**Background**

A costume supplier needs metal handcuffs for fancy dress, theatre and parties: two ratcheting wrist cuffs joined by a short chain, with keys. Buyers want bright metal, some weight and a clear click. Adults wear them for a few hours, mostly indoors, with sweat and spilt drinks. They are not a police restraint and need not accept any standard key.

**Goals**

- Go round wrists up to 200 mm, and close to 170 mm or less so that a small hand does not slip out.
- Latch in at least 8 positions, in steps of 4 mm or less, with at most 15 N at the latch.
- Open with a key. Open also without one, by finger alone, so that nobody can be trapped.
- The keyless control takes at most 15 N, even with 30 N pulling the cuff open, and moves at most 10 mm.
- The wearer can stop a cuff from tightening further and undo this by finger, with at most 15 N.

**Constraints**

- 200,000 sets a year, each with two keys.
- Factory cost of at most 2.50 euros a set.
- At most 320 mm long laid straight, to fit the retail box, with at least 80 mm free between the cuffs.
- At most 210 g with keys.
- The flat body of each cuff is at most 12 mm thick over everything that stands out.
- A 150 N pull on the chain, in line or askew, leaves no permanent bend. So does 150 N pushing a shut cuff open.
- With tightening stopped, a 40 N push on any finger control, or a 0.5 N m twist of the key, bends nothing.
- Surfaces on the skin meet the nickel release limit of 0.5 µg/cm² a week.

---

**What the loads come to**

The hardest pull is 150 N. When it pushes outward on the middle of a shut bow, 31.6 mm from the bow's pivot, the ratchet 64 mm out takes 150 × 31.6 / 64 = 74 N and the pivot takes the other 76 N. Those are small forces for steel. The chain sees the full 150 N, and it turns out to be the weak place.

Misuse is harder on the small parts. A key twisted with 0.5 N m bears on the latch about 3.6 mm from its axis, so it pushes with 140 N.

**A bow that swings right through**

Each cuff is a bow between two plates. The plates form a fixed cheek on one side of the wrist and a flat lock case at the chain end. The bow could stop at its last tooth and be swung back to reopen. I let it run through instead: its toothed arm is an arc about its own pivot, with crests at 65 mm radius, and the case wall starts 65.5 mm out. An empty cuff can then be pushed round until it is ready again, without key or release.

Eleven teeth stand 2.65 degrees apart, which is 3.0 mm at the crests. The last ramp runs down to the bow's point, so the first click already holds.

**Pressed plates and the gap between them**

The plates could be zinc castings, but zinc has well under half the stiffness of steel and the cheeks are long and thin. I press them from 1.21 mm DC01 strip. Four plates of about 2,200 mm² each would gain some 55 g at 2 mm, which breaks the 210 g limit. The case wall is drawn up from the back plate, which saves a separate frame and its joints.

The gap between the plates is 5.24 mm. A gap of 3.4 mm would guide the 3.04 mm bow directly, but the chain's swivel is held by a button behind a 3.65 mm notch in the wall, and a button that fitted the narrow gap would pull through. A 5 mm bow would fill the wide gap, at about 35 g more a set. So the bow stays 3.04 mm thick, in S355 strip, with a bought 1 mm shim ring on each side at the pivot. At the case mouth two opposed dimples leave it 0.2 mm a side.

At its crown, 7.3 mm wide, the bow is worst off at the first click. The teeth slant by 24 degrees, so they push with 74 / cos 24° = 81 N, on a line 58 mm from the crown: 81 × 58 / 27 = 174 MPa. S355 bears 355 MPa, so the bow needs no hardening.

**A latch that pulls itself in**

The pawl has two teeth as deep as the gap allows. Their holding faces push on the bow's side of the pawl's pivot, so a pull draws the pawl in and the spring carries none of it. The pawl is sintered steel, because one pressing gives teeth, key prong, release ledge and a thin web for the spring. Stamping it would take a stack of blanks.

One wire spring does two jobs. One leg presses the pawl; the other is kinked, and holds the lock cam in its free position.

**Opening without a key**

The cheapest release is a tail on the pawl that sticks out of the case. It would jump at every click, and anything resting on it would unlatch the cuff. I use a separate lever with a tab. Its first 13 degrees are free, so it never holds the pawl off the teeth.

The lever lies beside the pawl's spring, in the upper part of the gap. Laid over a full-depth pawl, it would take the body from 10.6 to about 12.1 mm, over the limit. Its tab end is 13.7 mm from the pivot and turns 34.7 degrees, which is 8.3 mm of travel. A longer tab would ease the push but use up the 10 mm.

**Stopping the cuff from tightening**

A small lever on the keyhole face turns a cam by 26 degrees. The cam's lobe then stands square on the pawl's heel, 0.05 mm off it, so a load on the pawl presses along the lobe and does not turn it. This also blocks the key and the release tab. A finger turns the lever back, so a trapped wearer needs two moves but no key.

**Three links and two swivels**

A link adds 22.7 mm. Two links leave 68 mm between the cuffs, which is too little; three leave 91 mm. Four would still fit the box, but cost more. A die-cast swivel in each case wall keeps the chain from twisting up.

The links are bent from 2.4 mm C10C wire and butted, because welding 600,000 seams a year works against the cost target. The open seam carries nothing, so the other side bends: 150 × 5.3 / 1.36 = 585 MPa, plus 33 MPa of tension. That is above the yield of drawn mild steel.

Wire of 3 mm would nearly halve this, but an askew pull would still bend the swivel's 3.5 mm neck. At 80 N on the eye's end, 11.4 mm out, the neck sees 80 × 11.4 / 4.2 = 217 MPa, about what zinc bears. A 4 mm neck would cut the button's lip from 0.68 to about 0.43 mm a side. So the links must be of 3 mm wire, drawn hard enough to bear 150 × 5.3 / 2.65 = 300 MPa plus 21 MPa of tension, and the swivel of a steel that bears 150 × 11.4 / 4.2 = 407 MPa, which will cost more than zinc. The front plate needs a firmer hold over the button, still to be worked out.

**Processes for 200,000 sets**

- Plates and both levers: press tools, all from one strip thickness. Outline corners are rounded and the wall's openings run out to its rim.
- Bow: pierced and blanked, with rounded teeth.
- Rivets and key post: cold-headed C10C with plain shoulders. One stepped rivet serves both pawl and release lever, which saves a tool.
- Swivel, cam and key: die-cast zinc, with draft and one parting plane. The key's bore needs a slide. A steel swivel needs another process, still to be chosen.
- Links, spring and key ring: formed from wire.

Visible pressings, chain and keys are chromed over nickel, since bare nickel would lie on the skin. The rivets and key post are zinc plated, because chrome would flake when their ends are set.

Bought parts are the four DIN 988 shim rings, 6 x 12 x 1.

**Order of assembly**

1. Close the links through each other and the swivel eyes; plate the chain whole.
2. Set the key post and three rivets in each back plate.
3. Lay in shim, bow, shim, pawl, cam, spring and release lever; grease them.
4. Lay the swivel's neck in its notch, put on the front plate and spin the rivets over.
5. Stake the lock lever on the cam.
6. Wind the ring through both keys; try every function.

**Check against the brief**

- Wrists: the tight end is met, at about 153 mm. The large end is missed: the first click gives about 182 mm. A cuff 18 mm larger round would close only to 171 mm unless it also gained a tooth. So the cuff must grow by 20 mm and gain two teeth, which gives about 182 + 20 = 202 mm at the first click and 153 + 20 - 6 = 167 mm at the last. I put that at some 10 g more a set.
- Latching: met, 11 positions at 3.0 mm. Force to be tested; I estimate 6 to 10 N.
- Keyless opening: travel met, 8.3 mm. Force to be tested; I estimate 7 to 13 N with 30 N on the cuff. At 150 N it could need 20 to 40 N, so the wearer must stop pulling. The tab stands out 5.1 mm at rest but only 1.7 mm at the end of its stroke. If fingers slip off there, it must grow; the travel limit leaves room for 2 mm.
- Opening by key: the pawl clears the crests by 0.5 mm at full lift; met.
- Stopping and freeing the ratchet: to be tested, estimated at up to 12 N.
- Length: met, 285 mm, with 91 mm between the cuffs. The larger cuffs add 2 × 20 / π = 13 mm and the thicker links take off 3 × 0.6 = 2 mm, which makes about 296 mm, with 89 mm between.
- Mass: estimated at 182 g; to be weighed. The larger cuffs add some 10 g, the thicker links and steel swivels some 5 g. That makes 197 g, close enough to the limit to be weighed again.
- Thickness: met, 10.6 mm from the rivet heads to the lock lever, with its play.
- Pull of 150 N on the chain: missed. The links start to yield at 100 to 120 N. Askew, the swivel neck yields at about 80 N and the front plate over the button at about 70 N.
- 150 N opening the bow: the bow reaches 174 of the 355 MPa it bears; the whole latch is to be tested.
- Misuse: to be tested. I estimate that the tab bears 55 N and the key 0.9 N m. The set lock lever needs a stop with a steep side: 40 N could drive its edge up the 0.8 mm dome that stops it now.
- Nickel release: to be tested.
- Sweat and spilt drinks: to be tested. The pawl and spring are only blackened and greased; if they rust, they need plating.
- Cost: not costed. Butted links, unhardened steel, the shared rivet and cast keys serve it; steel swivels and larger cuffs go against it.

Two more weak spots remain. Nothing stands between the cheeks from the pivot to the case, so a pinch of more than about 40 N bends them for good. And 150 N pressing the bow shut against the set lock brings the sintered pawl close to yield. Before release the cheeks need a stiffening rib, pressed outward to clear the bow, and the pawl a stronger sintered grade; neither is in the model yet.

Open points, not yet in the model below; all hold up its release:
- Cuff size, until a sample latches round 200 mm and closes to 170 mm.
- Chain and its anchorage, until a set has borne 150 N in line and askew.
- Lock lever's stop, cheek ribs and pawl grade, until a sample has borne 40 N on the set lever, a pinch well over 40 N, and 150 N pressing the bow shut.

design.py (build123d, millimetres) builds the pieces and their assembly, and ends with product, the parts list, where each made piece names the folder of its shop programs. Its other words: bodies: what moves as one, the first standing still; joins: how the copies of a body hold; joints: a tree, each at 0 in the pose drawn; loose: taken away before the rest moves; flexible: thin and springy; order: each copy with the way it comes from, and how far; show: about six seconds of the product at work; stands: false if it is held, hung or bolted down; set: formed after fitting; slack: loose by nature, but captive; beside: lies by the product; in_place: wound, tied or threaded where it sits; yearly: how many are made in a year; spec: the ratings, loads, sizes and flows of such a product.

FILE: design.py
"""Costume handcuffs with safety release, and two keys on a ring."""
from math import radians

from build123d import *

# A cuff's frame: origin on the bow's pivot, x toward the chain, z = 0 on the back face.
SHEET = 1.21  # 18 gauge: plates and levers
THICK = 3.04  # 11 gauge, cold-rolled to 0.06 either way: bow
SHIM_BORE, SHIM_D, SHIM = 6, 12, 1  # DIN 988 shim ring, a spacer on each side of the bow
PLAY, END_PLAY, BOW_PLAY = 0.15, 0.3, 0.2  # of a pin in its hole; along it, for the works and for the bow
GAP = THICK + 2 * SHIM + BOW_PLAY  # between the plates
ROOF, FACE, MIDDLE = SHEET + GAP, 2 * SHEET + GAP, SHEET + GAP / 2
CORNER = 0.7  # usual radius of a small corner
DRAFT, CAST_R = 2, 0.4  # of the die castings

# Plates
WRIST, WRIST_R, CHEEK_R = Vector(32, -3), 24.8, 36.7
TIP, TIP_R, TAPER_R = Vector(0, 0.8), 6.8, 50  # the cheek's free end
WAIST_R, WAIST_FROM, WAIST_SWEEP = 43, -43, -50  # the hollow between cheek and case
CASE_R, CASE_SIDE, CASE_CORNER, MOUTH_CORNER = 90.3, 17.3, 6.2, 3.5
WALL_FROM, WALL_BEND = 65.5, 0.7  # the front plate is riveted down on the wall's rim
SLOT_FROM, SLOT_TO, SLOT_DEEP = 72.7, 84.3, 2.6
KEYHOLE, WARD_WIDE, WARD_LONG, WARD_CORNER = 7, 2.7, 6, 0.3
BOW_AT, PAWL_AT, RELEASE_AT = Vector(0, 0), Vector(71.6, 5.3), Vector(82, -6.5)
POST_AT, CAM_AT, SWIVEL_AT = Vector(73.3, -7.2), Vector(78.8, 10.8), Vector(CASE_R, 0, MIDDLE)
DIMPLE_AT, DOME_AT, DOME = Vector(60.6, 13.2), Vector(85, 4.6), (2.05, 0.8)  # radius and height; the dome stops the lock lever
DIMPLE = (2.15, 0.9)  # one in each plate guides the bow, 0.2 off its face
FRONT_BUMPS = [(Pos(DOME_AT), DOME), (Pos(DIMPLE_AT) * Pos(Z=SHEET) * Rot(X=180), DIMPLE)]
BOW_TAIL_HOLE, BACK_TAIL_HOLE, FRONT_TAIL_HOLE, POST_HOLE, CAM_FRONT_HOLE = 4, 3.5, 2.8, 2.5, 4
CAM_BACK_HOLE = 3.1
BACK_HOLES = [(BOW_AT, BOW_TAIL_HOLE), (PAWL_AT, BACK_TAIL_HOLE), (RELEASE_AT, BACK_TAIL_HOLE), (POST_AT, POST_HOLE), (CAM_AT, CAM_BACK_HOLE)]
FRONT_HOLES = [(BOW_AT, BOW_TAIL_HOLE), (PAWL_AT, FRONT_TAIL_HOLE), (RELEASE_AT, FRONT_TAIL_HOLE), (CAM_AT, CAM_FRONT_HOLE)]

# Rivets and key post. A rivet is a pillar between the plates, spun over at the back first, then at the front.
HEAD_HIGH, HEAD_RIM, BOW_HEAD, CASE_HEAD, HEADED_R = 1.1, 0.25, 6.5, 4.7, 0.15
SET_HIGH, BOW_SET, CASE_SET = 1, 5.6, 3.8
BOW_HOLE, PAWL_HOLE, RELEASE_HOLE = SHIM_BORE, 5.5, 4.5
POST_D, POST_TOP, POST_SET, POST_SET_HIGH = 2.8, 5.8, 3.5, 0.7
COLLAR_D, COLLAR_HIGH = 4.4, 0.8  # the key stands on it

# Bow: its arm is an arc about the pivot, so it swings right through the case
BOW_OUT, BOW_OUT_R, BOW_SWEEP, BOW_IN, BOW_IN_R = Vector(31, -8.3), 37, 75, Vector(31.6, -6.6), 28
SHOULDER_R, SHOULDER_SWEEP, SPUR_ANGLE, SPUR_R = 48, 26, 27.3, 2.2
ARM_R, CREST_R, ARM_BLEND = 55.8, 65, 14
BELLY_FROM, BELLY_R, POINT_R = -16.5, 16, 1.8
POINT = (62.7, -29.1)  # radius and angle: the last ramp runs down to it, so the first click is a full one
BOW_EYE_R, BOW_Z = 6.1, MIDDLE - THICK / 2
TEETH, PITCH, FIRST_TOOTH, ROOT_R, TOOTH_R = 11, 2.65, 2.4, 63.7, 0.5  # 2.65 degrees are 3 mm
TOOTH = [(CREST_R, 0), (ROOT_R, -0.92), (ROOT_R, -1.61), (CREST_R, -2.13)]  # ramp, root, holding face

# Pawl. Its two teeth fill the gap between the plates. A holding face pushes on the bow's side of the line
# from tooth to pivot, so a pull on the bow draws the pawl in
NOSE_AT, NOSE = -2.55, [(65.7, 1.62, 0.4), (63.3, -0.05, 0.45)]  # a tooth's root and tip, as radius, angle and rounding about the bow's pivot
PAWL = [(-6.4, -12.2, CORNER),  # the other corners, as (x, y, radius) about its own pivot
        (-3, -7, 3), (0.2, -6.7, CORNER), (0.1, -9.3, CORNER), (1.8, -9.3, CORNER),  # room for the key's bit, and the prong that it pushes
        (2, -6.3, CORNER), (5.3, -6.3, 1.2), (6.8, -8.1, CORNER),  # ledge for the release lever's finger: it points at the pivot, so the finger hardly slides
        (9.9, -7.6, CORNER),  # with the bow out, this end drops onto that lever's hub
        (10.6, -3.6, 10), (12.1, -0.7, CORNER), (11.3, 0.33, CORNER), (9.3, -0.83, 0.4),  # heel, which the lock cam blocks
        (8.9, -2.5, 1.5), (5.7, -2.5, 1.5), (6.4, 0.7, CORNER),  # notch for the cam when it is free: its round floor carries the heel, and ends the lift
        (2.4, 4.5, 4.4), (-3.7, 4.5, 4.4)]  # eye: its flank runs straight on to the teeth
PAWL_WEB, PAWL_STEP, STEP_R = 1.7, -4.4, 0.3  # beyond the step it is thin, and the spring lies on it
PAWL_Z, PAWL_REST, PAWL_LIFT = SHEET + END_PLAY / 2, -3.8, 11.6  # the teeth can follow the roots by 0.5, and clear the crests by 0.5

# Pawl spring, round the pawl's rivet: one leg presses the pawl's step, the other is the lock cam's detent
SPRING_WIRE, SPRING_R, SPRING_PITCH, SPRING_SWEEP, SPRING_PRELOAD = 0.9, 3.35, 0.92, 932, 32
SPRING_LEG, SPRING_ARM, SPRING_ANGLE = 7, 6.2, 264
KINK_R, KINKS = 1.4, [(80, 0.4), (-72, 0.6)]  # bend and straight: a hollow that holds the cam free, and a crest that it snaps over to lock
COIL_OFF, COIL_LEAN = SPRING_R - (SPRING_WIRE + PAWL_HOLE - PLAY) / 2, 150  # the legs press the coil against the rivet

# Release lever: the first part of its stroke is free, so it never holds the pawl off the teeth
TAB_LONG, TAB_WIDE, TAB_REST, RELEASE_FREE, RELEASE_STROKE = 12, 3.4, 4, 13, 34.7
HUB_R, FINGER_LONG, FINGER_WIDE, FINGER_ANGLE = 3.8, 6.4, 2, 156
TAB_ROOT, FINGER_ROOT = 8, 2  # tab and finger flare into the hub, to bear a thumb against the set lock
RELEASE_Z = ROOF - END_PLAY / 2 - SHEET

# Lock lever and cam: the lever lies free, and snaps over to the dome to lock
LEVER_R, LEVER_LONG, LEVER_TAPER, LEVER_TIP_R, PIP_R, PIP_HIGH = 3.2, 11.2, 10, 1.7, 1.55, 0.3
LEVER_Z, LEVER_ANGLE, LOCKED, OVERTRAVEL = FACE + END_PLAY / 2, -93, 26, -4
STAKE, STAKE_HIGH, STAKE_SLOPE = (3.8, 2.6, 0.8), 0.3, 20
TANG_LONG, TANG_WIDE, TANG_CORNER = 3.1, 1.9, 0.6
CAM_R, LOBE_LONG, LOBE_WIDE, LOBE_ANGLE = 2.6, 5.6, 1.8, 7  # locked, the lobe stands square on the pawl's heel, 0.05 off it

# Swivel, along x from the wall's outer face
CONE_D, CONE_TIP_D, CONE_FROM, CONE_TO, NECK_D, NECK_R = 6.6, 3.2, 0.8, 6.4, 3.5, 0.7
EYE_AT, EYE_R, EYE_WIRE = 9.2, 3.3, 2.2
NECK_FROM, BUTTON_D, BUTTON_FROM, CROWN = -SHEET - 0.1, 5, -6.7, 0.1  # the long button runs between the plates; the crown is draft
NOTCH = NECK_D + PLAY

# Chain and key ring
LINK_WIRE, LINK_R, LINK_SIDE, LINK_SEAM = 2.4, 5.3, 14.5, 0.15
RING_WIRE, RING_R, RING_PITCH, RING_SWEEP = 0.8, 8, 0.85, 470

# Key, along x from the barrel's mouth
BARREL_D, BARREL_LONG, BARREL_BLEND, BORE = 5.1, 11.5, 12, 3.1
BORE_DEEP = 4.5
BIT_LONG, BIT_REACH, BIT_THICK = 2.8, 5, 2
BAND_AT, BAND_D, BAND_WIRE, STEM_D, STEM_TOP_D = 16, 4, 0.8, 3.5, 4.2
FLUTE_R, FLUTE_DEEP, FLUTE_STEP = 0.45, 0.2, 30
BAR_AT, BAR_LONG, BAR_WIDE, BAR_THICK, WEB_THICK = 20.1, 11.6, 1.2, 2, 1.2
LOOPS, LOOP_R, LOOP_WIRE = [(24, -4.6), (30.5, 0), (24, 4.6)], 2.8, 2.4
BEAD_AT, BEAD_OUT, BEAD_R, BEAD_DENT = 18.2, 5.4, 1.9, 0.8

UPWARD = (Align.CENTER, Align.CENTER, Align.MIN)


def polar(r, angle):
    return Vector(r, 0).rotate(Axis.Z, angle)


def outline(corners):
    """A face from corners (x, y) or (x, y, radius)."""
    with BuildSketch() as sketch:
        with BuildLine():
            FilletPolyline([c[:2] for c in corners], radius=[c[2] if len(c) > 2 else 0 for c in corners], close=True)
        make_face()
    return sketch.sketch


def fingers(hub_r, *sizes):
    """A hub with round-ended fingers, each as length, width, angle and the radius at its root."""
    with BuildSketch() as sketch:
        Circle(hub_r)
        for long, wide, angle, root in sizes:
            SlotCenterPoint(polar(long / 2, angle), polar(long, angle), wide)
            fillet(sketch.vertices().sort_by_distance(polar(hub_r, angle))[:2], root)
    return sketch.sketch


def revolved(corners, axis=Axis.Z, plane=Plane.XZ):
    with BuildPart() as body:
        with BuildSketch(plane):
            add(outline(corners))
        revolve(axis=axis)
    return body.part


def wire(path, d):
    with BuildPart() as bent:
        with BuildSketch(Plane(path @ 0, z_dir=path % 0)):
            Circle(d / 2)
        sweep(path=path)
    return bent.part


def drafted(face, thick):
    """A flat feature of a casting, with draft both ways from the parting plane."""
    with BuildPart() as flat:
        extrude(face, thick / 2)
        draft(flat.faces().filter_by(Axis.Z, reverse=True), Plane.XY, DRAFT)
        mirror(about=Plane.XY)
    return flat.part


def emboss(r, high):
    """The bump over a sheet that lies on z = 0, and the dent under it."""
    centre = (0, 0, SHEET + high - r)
    with BuildPart() as bump, Locations(centre):
        Sphere(r)
        split(bisect_by=Plane.XY.offset(SHEET))
    with BuildPart() as dent, Locations(centre):
        Sphere(r - SHEET)
    return bump.part, dent.part


def plate_outline():
    """The cheek and the lock case, as both plates have them."""
    inner, outer, tip = (CenterArc(at, r, 0, 360).edge() for at, r in ((WRIST, WRIST_R), (WRIST, CHEEK_R), (TIP, TIP_R)))
    flank = ConstrainedLines(tip, inner).edges().group_by(SortBy.LENGTH)[0].sort_by(Axis.Y)[0]
    taper = ConstrainedArcs(tip, outer, radius=TAPER_R).edges().sort_by(Axis.X)[0]
    (flank_low, flank_top), (taper_low, taper_top) = (edge.vertices().sort_by(Axis.Y) for edge in (flank, taper))
    mouth = Vector(WRIST.X + WRIST_R, CASE_SIDE)
    with BuildSketch() as plate:
        with BuildLine():
            add([flank, taper])
            ThreePointArc(flank_top, TIP + (0, TIP_R), taper_top)
            wrist = RadiusArc(WRIST + (WRIST_R, 0), flank_low, WRIST_R)
            cheek = RadiusArc(taper_low, WRIST + polar(CHEEK_R, WAIST_FROM), -CHEEK_R)
            waist = JernArc(cheek @ 1, cheek % 1, WAIST_R, WAIST_SWEEP)
            Polyline(waist @ 1, (CASE_R, CASE_SIDE), mouth, wrist @ 0)
        make_face()
        Circle(CASE_R, mode=Mode.INTERSECT)
        fillet([plate.vertices().sort_by_distance((CASE_R, y))[0] for y in (-CASE_SIDE, CASE_SIDE)], CASE_CORNER)
        fillet(plate.vertices().sort_by_distance(mouth)[0], MOUTH_CORNER)
    return plate.sketch


def case_body(plate, inset, top):
    """What the wall encloses: to its outside at inset 0, to its inside at inset SHEET."""
    with BuildPart() as body:
        with BuildSketch(Plane.XY.offset(inset)):
            add(plate)
            split(bisect_by=Plane.YZ.offset(WALL_FROM - 3 * SHEET))
            if inset:
                offset(amount=-inset)
        extrude(amount=top - inset)
        fillet(body.edges().group_by(Axis.Z)[0].sort_by(Axis.X)[1:], WALL_BEND + SHEET - inset)
        split(bisect_by=Plane.YZ.offset(WALL_FROM))
    return body.part


def make_back_plate():
    plate, (bump, dent) = plate_outline(), emboss(*DIMPLE)
    with BuildPart() as back:
        extrude(plate, SHEET)
        split(bisect_by=Plane.YZ.offset(WALL_FROM), keep=Keep.BOTTOM)
        add(case_body(plate, 0, ROOF))
        add(case_body(plate, SHEET, ROOF), mode=Mode.SUBTRACT)
        with Locations(DIMPLE_AT):
            add(bump)
            add(dent, mode=Mode.SUBTRACT)
        with Locations((SLOT_FROM, 0, ROOF)):  # slot for the release tab
            Box(SLOT_TO - SLOT_FROM, CHEEK_R, SLOT_DEEP, align=(Align.MIN, Align.MAX, Align.MAX), mode=Mode.SUBTRACT)
        with BuildSketch(Plane.YZ.offset(CASE_R)), Locations((0, ROOF)):  # notch for the swivel's neck: down to the floor, so the button seats square
            RectangleRounded(NOTCH, 2 * GAP, CORNER)
        extrude(amount=2 * SHEET, both=True, mode=Mode.SUBTRACT)
        for at, d in BACK_HOLES:
            with Locations(at):
                Hole(d / 2)
    return back.part


def make_front_plate():
    plate, bumps = plate_outline(), [(place, *emboss(*size)) for place, size in FRONT_BUMPS]
    with BuildPart() as front:
        extrude(plate, SHEET)
        for place, bump, dent in bumps:
            with Locations(place):
                add(bump)
                add(dent, mode=Mode.SUBTRACT)
        with BuildSketch(), Locations(POST_AT):  # keyhole
            Circle(KEYHOLE / 2)
            RectangleRounded(WARD_LONG, WARD_WIDE, WARD_CORNER, align=(Align.MAX, Align.CENTER))
        extrude(amount=SHEET, mode=Mode.SUBTRACT)
        for at, d in FRONT_HOLES:
            with Locations(at):
                Hole(d / 2)
    return front.part


def make_bow():
    spur, point = polar(CREST_R, SPUR_ANGLE), polar(*POINT)
    teeth = [polar(r, FIRST_TOOTH - k * PITCH + angle) for k in range(TEETH) for r, angle in TOOTH]
    teeth.append(polar(CREST_R, FIRST_TOOTH - TEETH * PITCH))
    with BuildSketch() as wrist:
        with Locations(BOW_IN):
            Circle(BOW_IN_R)
        Circle(ARM_R, mode=Mode.INTERSECT)
        fillet(wrist.vertices().sort_by(Axis.Y)[-1], ARM_BLEND)
    with BuildPart() as bow:
        with BuildSketch() as sketch:
            with BuildLine():
                back = CenterArc(BOW_OUT, BOW_OUT_R, 90 + BOW_SWEEP, -BOW_SWEEP)
                shoulder = JernArc(back @ 1, back % 1, SHOULDER_R, -SHOULDER_SWEEP)
                Line(shoulder @ 1, spur)
                RadiusArc(spur, teeth[0], CREST_R)
                Polyline(*teeth, point)
                belly = RadiusArc(point, polar(ARM_R, BELLY_FROM), BELLY_R)
                Polyline(belly @ 1, BOW_AT, back @ 0)
            make_face()
            add(wrist.sketch, mode=Mode.SUBTRACT)
            Circle(BOW_EYE_R)
            rounds = [([spur], SPUR_R), ([shoulder @ 1], CORNER), ([point], POINT_R), ([belly @ 1], ARM_BLEND),
                      (teeth, TOOTH_R), ([polar(BOW_EYE_R, 30)], ARM_BLEND), ([polar(BOW_EYE_R, 150)], THICK)]
            for corners, r in rounds:
                fillet([sketch.vertices().sort_by_distance(corner)[0] for corner in corners], r)
        extrude(amount=THICK)
        Hole(BOW_HOLE / 2)
    return bow.part


def make_pawl():
    teeth = [(*(polar(r, NOSE_AT - k * PITCH + angle) - PAWL_AT), rounding) for k in range(2) for r, angle, rounding in NOSE]
    plan = outline([(x, y, rounding) for x, y, _, rounding in teeth] + PAWL)
    with BuildPart() as pawl:
        extrude(plan, GAP - END_PLAY)
        with BuildSketch(Plane.YZ), Locations((PAWL_STEP, PAWL_WEB)):  # room for the spring
            RectangleRounded(2 * GAP, GAP, STEP_R, align=Align.MIN)
        extrude(amount=CASE_SIDE, both=True, mode=Mode.SUBTRACT)
        Hole(PAWL_HOLE / 2)
    return pawl.part


def spring_path():
    with BuildLine() as path:
        Line((SPRING_R, SPRING_LEG), (SPRING_R, 0))
        coil = Helix(SPRING_PITCH, SPRING_PITCH * SPRING_SWEEP / 360, SPRING_R, lefthand=True)
        arm = Line(coil @ 1, coil @ 1 + polar(SPRING_ARM, -90 - SPRING_SWEEP))
        for bend, length in KINKS:
            kink = JernArc(arm @ 1, arm % 1, KINK_R, bend)
            arm = Line(kink @ 1, kink @ 1 + kink % 1 * length)
    return path.wire()


def make_pawl_spring():
    return wire(spring_path(), SPRING_WIRE)


def make_release_lever():
    with BuildPart() as lever:
        extrude(fingers(HUB_R, (TAB_LONG, TAB_WIDE, -90, TAB_ROOT), (FINGER_LONG, FINGER_WIDE, FINGER_ANGLE, FINGER_ROOT)), SHEET)
        Hole(RELEASE_HOLE / 2)
    return lever.part


def make_lock_lever():
    bump, dent = emboss(PIP_R, PIP_HIGH)
    with BuildPart() as lever:
        with BuildSketch() as sketch:
            with BuildLine():
                hub = CenterArc((0, 0), LEVER_R, 90 - LEVER_TAPER, 180 + 2 * LEVER_TAPER)
                Polyline(hub @ 0, hub @ 0 + polar(LEVER_LONG, -LEVER_TAPER), hub @ 1 + polar(LEVER_LONG, LEVER_TAPER), hub @ 1)
            make_face()
            with Locations((LEVER_LONG, 0)):
                Circle(LEVER_TIP_R)
            fillet(sketch.vertices().filter_by_position(Axis.X, LEVER_R, LEVER_LONG), CORNER)
            RectangleRounded(TANG_LONG + PLAY, TANG_WIDE + PLAY, TANG_CORNER, mode=Mode.SUBTRACT)
        extrude(amount=SHEET)
        with Locations((LEVER_LONG, 0)):  # pip for a finger
            add(bump)
            add(dent, mode=Mode.SUBTRACT)
    return lever.part


def make_lock_cam():
    back, front = (CAM_BACK_HOLE - PLAY) / 2, (CAM_FRONT_HOLE - PLAY) / 2
    with BuildPart() as cam:
        add(revolved([(0, 0), (back, 0, CAST_R), (back, MIDDLE), (front, MIDDLE), (front, LEVER_Z, HEAD_RIM), (0, LEVER_Z)]))  # journals
        with Locations((0, 0, MIDDLE)):
            add(drafted(fingers(CAM_R, (LOBE_LONG, LOBE_WIDE, LOBE_ANGLE, CORNER)), GAP - END_PLAY))
        with BuildSketch(Plane.XY.offset(LEVER_Z)):  # tang in the lock lever
            RectangleRounded(TANG_LONG, TANG_WIDE, TANG_CORNER)
        extrude(amount=SHEET)
        with BuildSketch(Plane.XY.offset(LEVER_Z + SHEET)):  # its staked end
            RectangleRounded(*STAKE)
        extrude(amount=STAKE_HIGH, taper=STAKE_SLOPE)
    return cam.part


def pillar(back_hole, steps, front_hole, set_d):
    """A rivet from the back face up: a tail, steps (the hole that runs on it, its top), and a tail with its front head."""
    back, front, r, z = (back_hole - PLAY) / 2, (front_hole - PLAY) / 2, set_d / 2, SHEET
    corners = [(0, 0), (back, 0), (back, z, HEADED_R)]
    for hole, top in steps:
        corners += [((hole - PLAY) / 2, z), ((hole - PLAY) / 2, top)]
        z = top
    return revolved([*corners, (front, ROOF, HEADED_R), (front, FACE), (r, FACE), (r, FACE + SET_HIGH / 2, SET_HIGH / 2),
                     (r - SET_HIGH, FACE + SET_HIGH), (0, FACE + SET_HIGH)])


def make_bow_rivet():
    with BuildPart() as rivet:
        with BuildSketch(Plane.XZ):
            with BuildLine():
                rim = Polyline((0, -HEAD_HIGH), (0, 0), (BOW_HEAD / 2, 0), (BOW_HEAD / 2, -HEAD_RIM))
                TangentArc(rim @ 0, rim @ 1, tangent=(1, 0))
            make_face()
        revolve()
        add(pillar(BOW_TAIL_HOLE, [(BOW_HOLE, ROOF)], BOW_TAIL_HOLE, BOW_SET))
    return rivet.part


def make_case_rivet():
    """On one the pawl turns; on the other the release lever, above the step."""
    with BuildPart() as rivet:
        Cylinder(CASE_HEAD / 2, HEAD_HIGH, rotation=(180, 0, 0), align=UPWARD)
        fillet(rivet.edges().sort_by(Axis.Z)[0], HEAD_HIGH - HEAD_RIM)
        add(pillar(BACK_TAIL_HOLE, [(PAWL_HOLE, RELEASE_Z - END_PLAY / 2), (RELEASE_HOLE, ROOF)], FRONT_TAIL_HOLE, CASE_SET))
    return rivet.part


def make_key_post():
    tail, collar = (POST_HOLE - PLAY) / 2, SHEET + COLLAR_HIGH
    return revolved([(0, -POST_SET_HIGH), (POST_SET / 2, -POST_SET_HIGH, POST_SET_HIGH / 2), (POST_SET / 2, 0), (tail, 0),
                     (tail, SHEET, HEADED_R), (COLLAR_D / 2, SHEET), (COLLAR_D / 2, collar, HEAD_RIM),
                     (POST_D / 2, collar, HEADED_R), (POST_D / 2, POST_TOP, HEAD_RIM), (0, POST_TOP)])

def make_swivel():
    """A button behind the case wall, a neck in its notch, a cone and an eye outside."""
    with BuildPart() as swivel:
        add(revolved([(BUTTON_FROM - CROWN, 0), (BUTTON_FROM, BUTTON_D / 2, CAST_R / 2), (NECK_FROM - CROWN / 4, BUTTON_D / 2, CROWN),
                      (NECK_FROM, NECK_D / 2, CAST_R / 2), (CONE_FROM, NECK_D / 2, NECK_R), (CONE_FROM + CROWN, CONE_D / 2, CAST_R),
                      (CONE_TO, CONE_TIP_D / 2, EYE_WIRE / 2), (CONE_TO + CROWN, 0)], Axis.X, Plane.XY))
        with Locations((EYE_AT, 0)):
            Torus(EYE_R, EYE_WIRE / 2)
    return swivel.part


def link_path(last_bend=180):
    """From the seam round to the seam; a link is open until its last bend reaches 180."""
    leg = (LINK_SIDE - LINK_SEAM) / 2
    with BuildLine() as path:
        side = PolarLine((LINK_SEAM / 2, -LINK_R), leg, 0)
        for bend, length in ((180, LINK_SIDE), (last_bend, leg + LINK_R * radians(180 - last_bend))):
            end = JernArc(side @ 1, side % 1, LINK_R, bend)
            side = PolarLine(end @ 1, length, direction=end % 1)
    return path.wire()


def make_link():
    return wire(link_path(), LINK_WIRE)

def make_key():
    with BuildSketch() as bit:
        RectangleRounded(BIT_LONG, BIT_REACH, CAST_R, align=(Align.MIN, Align.MAX))
    with BuildSketch() as bar, Locations((BAR_AT, 0)):
        SlotOverall(BAR_LONG, BAR_WIDE, rotation=90)
    with BuildSketch() as web:
        Polygon((BAR_AT, LOOPS[0][1]), *LOOPS, (BAR_AT, LOOPS[-1][1]), align=None)
        with Locations(LOOPS):
            Circle(LOOP_R - LOOP_WIRE / 8, mode=Mode.SUBTRACT)
    rise = Vector(BAR_AT - BAND_AT, 0, (STEM_TOP_D - STEM_D) / 2)
    flute = Plane((BAND_AT, 0, STEM_D / 2 + FLUTE_R - FLUTE_DEEP), z_dir=rise).location
    with BuildPart() as key:
        add(revolved([(0, 0), (0, BARREL_D / 2, 0.3), (BARREL_LONG, BARREL_D / 2, BARREL_BLEND), (BAND_AT, STEM_D / 2),
                      (BAR_AT, STEM_TOP_D / 2, CAST_R), (BAR_AT + 2 * CROWN, 0)], Axis.X))
        # no flutes beside the parting line, where they would lock in the die
        with Locations([Rot(X=side + k * FLUTE_STEP) * flute for side in (0, 180) for k in (-1, 0, 1)]):
            Cylinder(FLUTE_R, rise.length + BAR_WIDE, align=UPWARD, mode=Mode.SUBTRACT)
        with Locations(Plane.YZ.offset(BAND_AT)):
            Torus((BAND_D - BAND_WIRE) / 2, BAND_WIRE / 2)
        for flat, thick in ((bit, BIT_THICK), (bar, BAR_THICK), (web, WEB_THICK)):
            add(drafted(flat.sketch, thick))
        for at in LOOPS:
            with Locations(at):
                Torus(LOOP_R, LOOP_WIRE / 2)
        with Locations((BEAD_AT, -BEAD_OUT), (BEAD_AT, BEAD_OUT)):
            Sphere(BEAD_R, rotation=(0, 0, 180))
            with Locations((0, 0, -BEAD_R), (0, 0, BEAD_R)):
                Sphere(BEAD_DENT, mode=Mode.SUBTRACT)
        with BuildSketch(Plane.YZ):  # bore for the key post
            Circle(BORE / 2)
        extrude(amount=BORE_DEEP, taper=DRAFT / 2, mode=Mode.SUBTRACT)
    return key.part


def make_key_ring():
    with BuildLine() as path:
        Helix(RING_PITCH, RING_PITCH * RING_SWEEP / 360, RING_R)
    return wire(path.wire(), RING_WIRE)


def make_bow_spacer():
    with BuildPart() as spacer:
        Cylinder(SHIM_D / 2, SHIM, align=UPWARD)
        Hole(SHIM_BORE / 2)
    return spacer.part


def pose(x, y, z, heading, dip=0, roll=0):
    return Pos(x, y, z) * Rot(Z=heading) * Rot(Y=dip) * Rot(X=roll)


CUFFS = NEAR, FAR = pose(0, 0, HEAD_HIGH, 138.5), pose(50.4, 102, FACE + SET_HIGH, 169, -0.5, 180)
LATCHED = 1.5
BOW_OPEN, TAB_IN, SWIVEL_ROLL = (LATCHED + 2 * PITCH, LATCHED), (RELEASE_FREE, 0), (-129, -50)
LINKS = [pose(-76.4, 78.4, 3.45, 96.5, 3, -20), pose(-72.8, 98.7, 3.6, 243.5, 1, -25), pose(-57.7, 113.8, 4, 216.5, 4.5, 204.5)]
KEYS = [pose(23.7, 17.6, BARREL_D / 2, 81.5, -1, 3.5), pose(48.1, 22.1, 2.48, 126.5, -9.8, 2.5)]
RING = pose(29.4, 53.3, 8.1, -40, -69.5, 47)
SPRING_SEAT = Pos(PAWL_AT + polar(COIL_OFF, COIL_LEAN)) * pose(0, 0, PAWL_Z + PAWL_WEB + SPRING_WIRE / 2, SPRING_ANGLE)


def spot(place, *at):
    return list((place * Pos(*at)).position)


def cuff_entries(n, side):
    """The bodies, joins, joints and steps of assembly of one cuff."""
    cuff, tab = CUFFS[n - 1], TAB_IN[n - 1]
    up, down = list(Plane(cuff).z_dir), list(-Plane(cuff).z_dir)
    case, bow, pawl, release, lock, swivel = (f"{side} {name}" for name in ("case", "bow", "pawl", "release", "lock", "swivel"))

    def own(*names):
        return [f"{name}-{n}" for name in names]

    def hinge(body, at, axis=up, **more):
        return {"name": body, "type": "hinge", "on": case, "moves": body, "at": spot(cuff, at.X, at.Y, MIDDLE), "axis": axis, **more}

    def lay(*copies):
        return [{"put": [copy], "from": up, "travel": 15} for copy in copies]

    rivets = own("Bow rivet") + [f"Case rivet-{k}" for k in (2 * n - 1, 2 * n)]
    spacers = [f"Bow spacer-{k}" for k in (2 * n - 1, 2 * n)]
    works = lay(*own("Key post"), *rivets, spacers[0], *own("Bow"), spacers[1], *own("Pawl", "Lock cam", "Pawl spring", "Release lever"))
    return {
        "bodies": {case: own("Back plate", "Front plate", "Key post", "Pawl spring") + rivets + spacers, bow: own("Bow"),
                   pawl: own("Pawl"), release: own("Release lever"), lock: own("Lock cam", "Lock lever"), swivel: own("Swivel")},
        "joins": [*([rivet, plate, "stake"] for rivet in rivets for plate in own("Back plate", "Front plate")),
                  [*own("Key post", "Back plate"), "stake"], [*own("Lock cam", "Lock lever"), "stake"]],
        # the bow goes all round the way it shuts; back, only while the pawl is lifted
        "joints": [hinge(bow, BOW_AT, holds_by=own("Pawl", "Bow")),
                   # the pawl itself pushes the release lever back as it drops
                   hinge(pawl, PAWL_AT, range=[PAWL_REST, PAWL_LIFT], after={release: -tab}),
                   # the pawl's stop ends the tab's stroke, and the pawl's spring returns it as far as its free play
                   hinge(release, RELEASE_AT, down, range=[-tab, RELEASE_STROKE - tab], holds_by="hand"),
                   hinge(lock, CAM_AT, range=[OVERTRAVEL, LOCKED], holds_by=own("Pawl spring", "Lock cam"))],
        "stops": [{"joint": pawl, "at": PAWL_REST, "between": own("Pawl", "Release lever")},
                  {"joint": pawl, "at": PAWL_LIFT, "between": own("Pawl", "Lock cam")},
                  {"joint": release, "at": -tab, "between": own("Release lever", "Back plate")},
                  {"joint": lock, "at": OVERTRAVEL, "between": own("Lock cam", "Pawl")},
                  {"joint": lock, "at": LOCKED, "between": own("Lock lever", "Front plate")}],
        "followers": [{"joint": pawl, "between": own("Pawl", "Bow", "Release lever"), "toward": -1}],
        "springs": [{"copy": f"Pawl spring-{n}", "from": [case, spot(cuff * SPRING_SEAT, spring_path() @ 1)], "to": [pawl, spot(cuff * SPRING_SEAT, spring_path() @ 0)]}],
        "bends": [own("Pawl spring", "Lock cam")],
        # the rivets stand fast in the back plate, and the spring is hooked behind the cam in plain sight; the works get a dab of grease
        "order": [{"group": f"{side} works", "steps": [{"put": own("Back plate")}, *works]}, {"put": [f"@{side} works"], "from": down, "travel": 15},
                  *lay(*own("Front plate", "Lock lever"))]}


if __name__ == "__main__":
    back_plate, front_plate, bow, pawl, spring = make_back_plate(), make_front_plate(), make_bow(), make_pawl(), make_pawl_spring()
    release_lever, lock_lever, lock_cam, swivel = make_release_lever(), make_lock_lever(), make_lock_cam(), make_swivel()
    bow_rivet, case_rivet, key_post, bow_spacer = make_bow_rivet(), make_case_rivet(), make_key_post(), make_bow_spacer()
    link, key, key_ring = make_link(), make_key(), make_key_ring()
    assembly = Compound(children=[
        *[cuff * back_plate for cuff in CUFFS],  # Back plate
        *[cuff * Pos(Z=ROOF) * front_plate for cuff in CUFFS],  # Front plate
        *[cuff * pose(0, 0, BOW_Z, angle) * bow for cuff, angle in zip(CUFFS, BOW_OPEN)],  # Bow
        *[cuff * Pos(Z=z) * bow_spacer for cuff in CUFFS for z in (SHEET, ROOF - SHIM)],  # Bow spacer
        *[cuff * bow_rivet for cuff in CUFFS],  # Bow rivet
        *[cuff * Pos(at) * case_rivet for cuff in CUFFS for at in (PAWL_AT, RELEASE_AT)],  # Case rivet
        *[cuff * Pos(POST_AT) * key_post for cuff in CUFFS],  # Key post
        *[cuff * Pos(PAWL_AT) * Pos(Z=PAWL_Z) * pawl for cuff in CUFFS],  # Pawl
        *[cuff * SPRING_SEAT * spring for cuff in CUFFS],  # Pawl spring
        *[cuff * Pos(RELEASE_AT) * pose(0, 0, RELEASE_Z, TAB_REST - angle) * release_lever for cuff, angle in zip(CUFFS, TAB_IN)],  # Release lever
        *[cuff * Pos(CAM_AT) * Rot(Z=LEVER_ANGLE) * lock_cam for cuff in CUFFS],  # Lock cam
        *[cuff * Pos(CAM_AT) * pose(0, 0, LEVER_Z, LEVER_ANGLE) * lock_lever for cuff in CUFFS],  # Lock lever
        *[cuff * Pos(SWIVEL_AT) * Rot(X=roll) * swivel for cuff, roll in zip(CUFFS, SWIVEL_ROLL)],  # Swivel
        *[place * link for place in LINKS],  # Link
        *[place * key for place in KEYS],  # Key
        RING * key_ring,  # Key ring-1
    ])

near, far = cuff_entries(1, "near"), cuff_entries(2, "far")
CHAIN = ["near swivel", "link 1", "link 2", "link 3", "far swivel"]
LINK_END = LINK_SIDE / 2 + LINK_R - LINK_WIRE / 2
CHAIN_JOINTS = [spot(LINKS[k], end * LINK_END, 0) for k, end in ((0, -1), (0, 1), (2, 1), (2, -1))]
KEY_SET = ["Key-1", "Key-2", "Key ring-1"]
PULL = 150  # newtons that the shut set must hold, with the cuffs drawn into line; these links and swivels do not yet
MADE = [("steel DC01", "chrome", ["Back plate", "Front plate", "Release lever", "Lock lever"]),
        ("structural steel S355", "chrome", ["Bow"]),
        ("sintered steel", "blackened steel", ["Pawl"]),
        ("cold-heading steel C10C", "zinc steel", ["Bow rivet", "Case rivet", "Key post"]),  # bright zinc bears the setting; chrome would flake
        ("cold-heading steel C10C", "chrome", ["Link"]),
        ("zinc", "zinc", ["Lock cam"]),
        ("zinc", "chrome", ["Swivel", "Key"]),
        ("spring steel", "blackened steel", ["Pawl spring"]),  # music wire
        ("stainless spring steel 301", "stainless steel", ["Key ring"])]
SET = ["Bow rivet", "Case rivet", "Key post", "Lock cam", "Link"]

product = {
    "name": "Costume handcuffs with safety release",
    "yearly": 200000,
    "pieces": {**{name: {"folder": name.lower().replace(" ", "_"), "material": material, "finish": finish, "set": name in SET, "flexible": name == "Pawl spring"}
                  for material, finish, names in MADE for name in names},
               "Bow spacer": {"bought": f"shim ring DIN 988, {SHIM_BORE} x {SHIM_D} x {SHIM}", "material": "steel DC01", "finish": "zinc steel"}},
    "bodies": {**near["bodies"], **far["bodies"], **{f"link {k}": [f"Link-{k}"] for k in (1, 2, 3)}, "keys": KEY_SET},
    "joins": [*near["joins"], *far["joins"], ["Key ring-1", "Key-1", "linked"], ["Key ring-1", "Key-2", "linked"]],
    "joints": [*near["joints"],
               {"name": "near swivel", "type": "hinge", "on": "near case", "moves": "near swivel", "at": spot(NEAR, SWIVEL_AT), "axis": list(Plane(NEAR).x_dir)},
               *({"name": f"chain {k + 1}", "type": "ball", "on": CHAIN[k], "moves": CHAIN[k + 1], "at": at, "axis": [0, 0, 1], "slack": True}
                 for k, at in enumerate(CHAIN_JOINTS)),
               {"name": "far swivel", "type": "hinge", "on": "far swivel", "moves": "far case", "at": spot(FAR, SWIVEL_AT), "axis": list(Plane(FAR).x_dir)},
               *far["joints"],
               # the keys hang loose on their ring and only lie by the cuffs; on a key post, a quarter turn clockwise lifts the pawl
               {"name": "keys", "type": "slide", "on": "near case", "moves": "keys", "at": spot(RING), "axis": [0, 0, 1], "range": [0, 30], "loose": True}],
    **{word: near[word] + far[word] for word in ("stops", "followers", "springs", "bends")},
    "order": [{"put": ["Swivel-1"]},  # the chain comes first: its links are hooked in open and closed, and it is plated whole
              {"put": ["Link-1"], "path": [[-5.5, -5.5, -1], [-2.5, -7, -2], [-20, 0, 0]]},
              {"put": ["Link-2"], "path": [[2.5, -12, 1.5], [0, 0, 20]]},
              {"group": "far end", "steps": [{"put": ["Swivel-2"]}, {"put": ["Link-3"], "path": [[0.5, 8.5, -1.5], [3, 5, -1.5], [0, 20, 0]]}]},
              {"put": ["@far end"], "path": [[-11, -4.5, -1.5], [-1.5, 0, -2.5], [1, 2, -2], [0, 30, 0]]},
              *near["order"], *far["order"],
              {"put": ["Key-1"], "from": [0, 0, 1], "travel": 20}, {"put": ["Key-2"], "from": [0, 0, 1], "travel": 20},
              {"put": ["Key ring-1"], "in_place": "threaded"}],
    "show": [{"move": {"near release": RELEASE_STROKE - RELEASE_FREE, "far release": RELEASE_STROKE}, "seconds": 0.6},
             {"move": {"near bow": 100, "far bow": 100}, "seconds": 1.3},
             {"move": {"near release": 0, "far release": 0}, "seconds": 0.4},
             {"move": {"near bow": 22, "far bow": 28}, "seconds": 1},
             {"move": {"near bow": 0, "far bow": 0}, "seconds": 1.5, "steady": True},
             {"move": {"near lock": LOCKED, "far lock": LOCKED}, "seconds": 0.7},
             {"move": {"near lock": 0, "far lock": 0}, "seconds": 0.5}],
    "spec": {"work": [{"drive": "near release", "by": "finger", "out": "near pawl", "travel": 10.5}],  # the teeth are then 0.3 clear
             "loads": [{"on": "Swivel-1", "newtons": PULL, "way": list(Plane(NEAR).x_dir), "at": spot(NEAR, SWIVEL_AT + (EYE_AT + EYE_R, 0))},
                       {"on": "Bow-1", "newtons": PULL, "way": list(Plane(NEAR).y_dir), "at": spot(NEAR * Rot(Z=BOW_OPEN[0]), BOW_IN + (0, BOW_IN_R, MIDDLE))}]},
    "stands": False,
    "beside": KEY_SET,
}
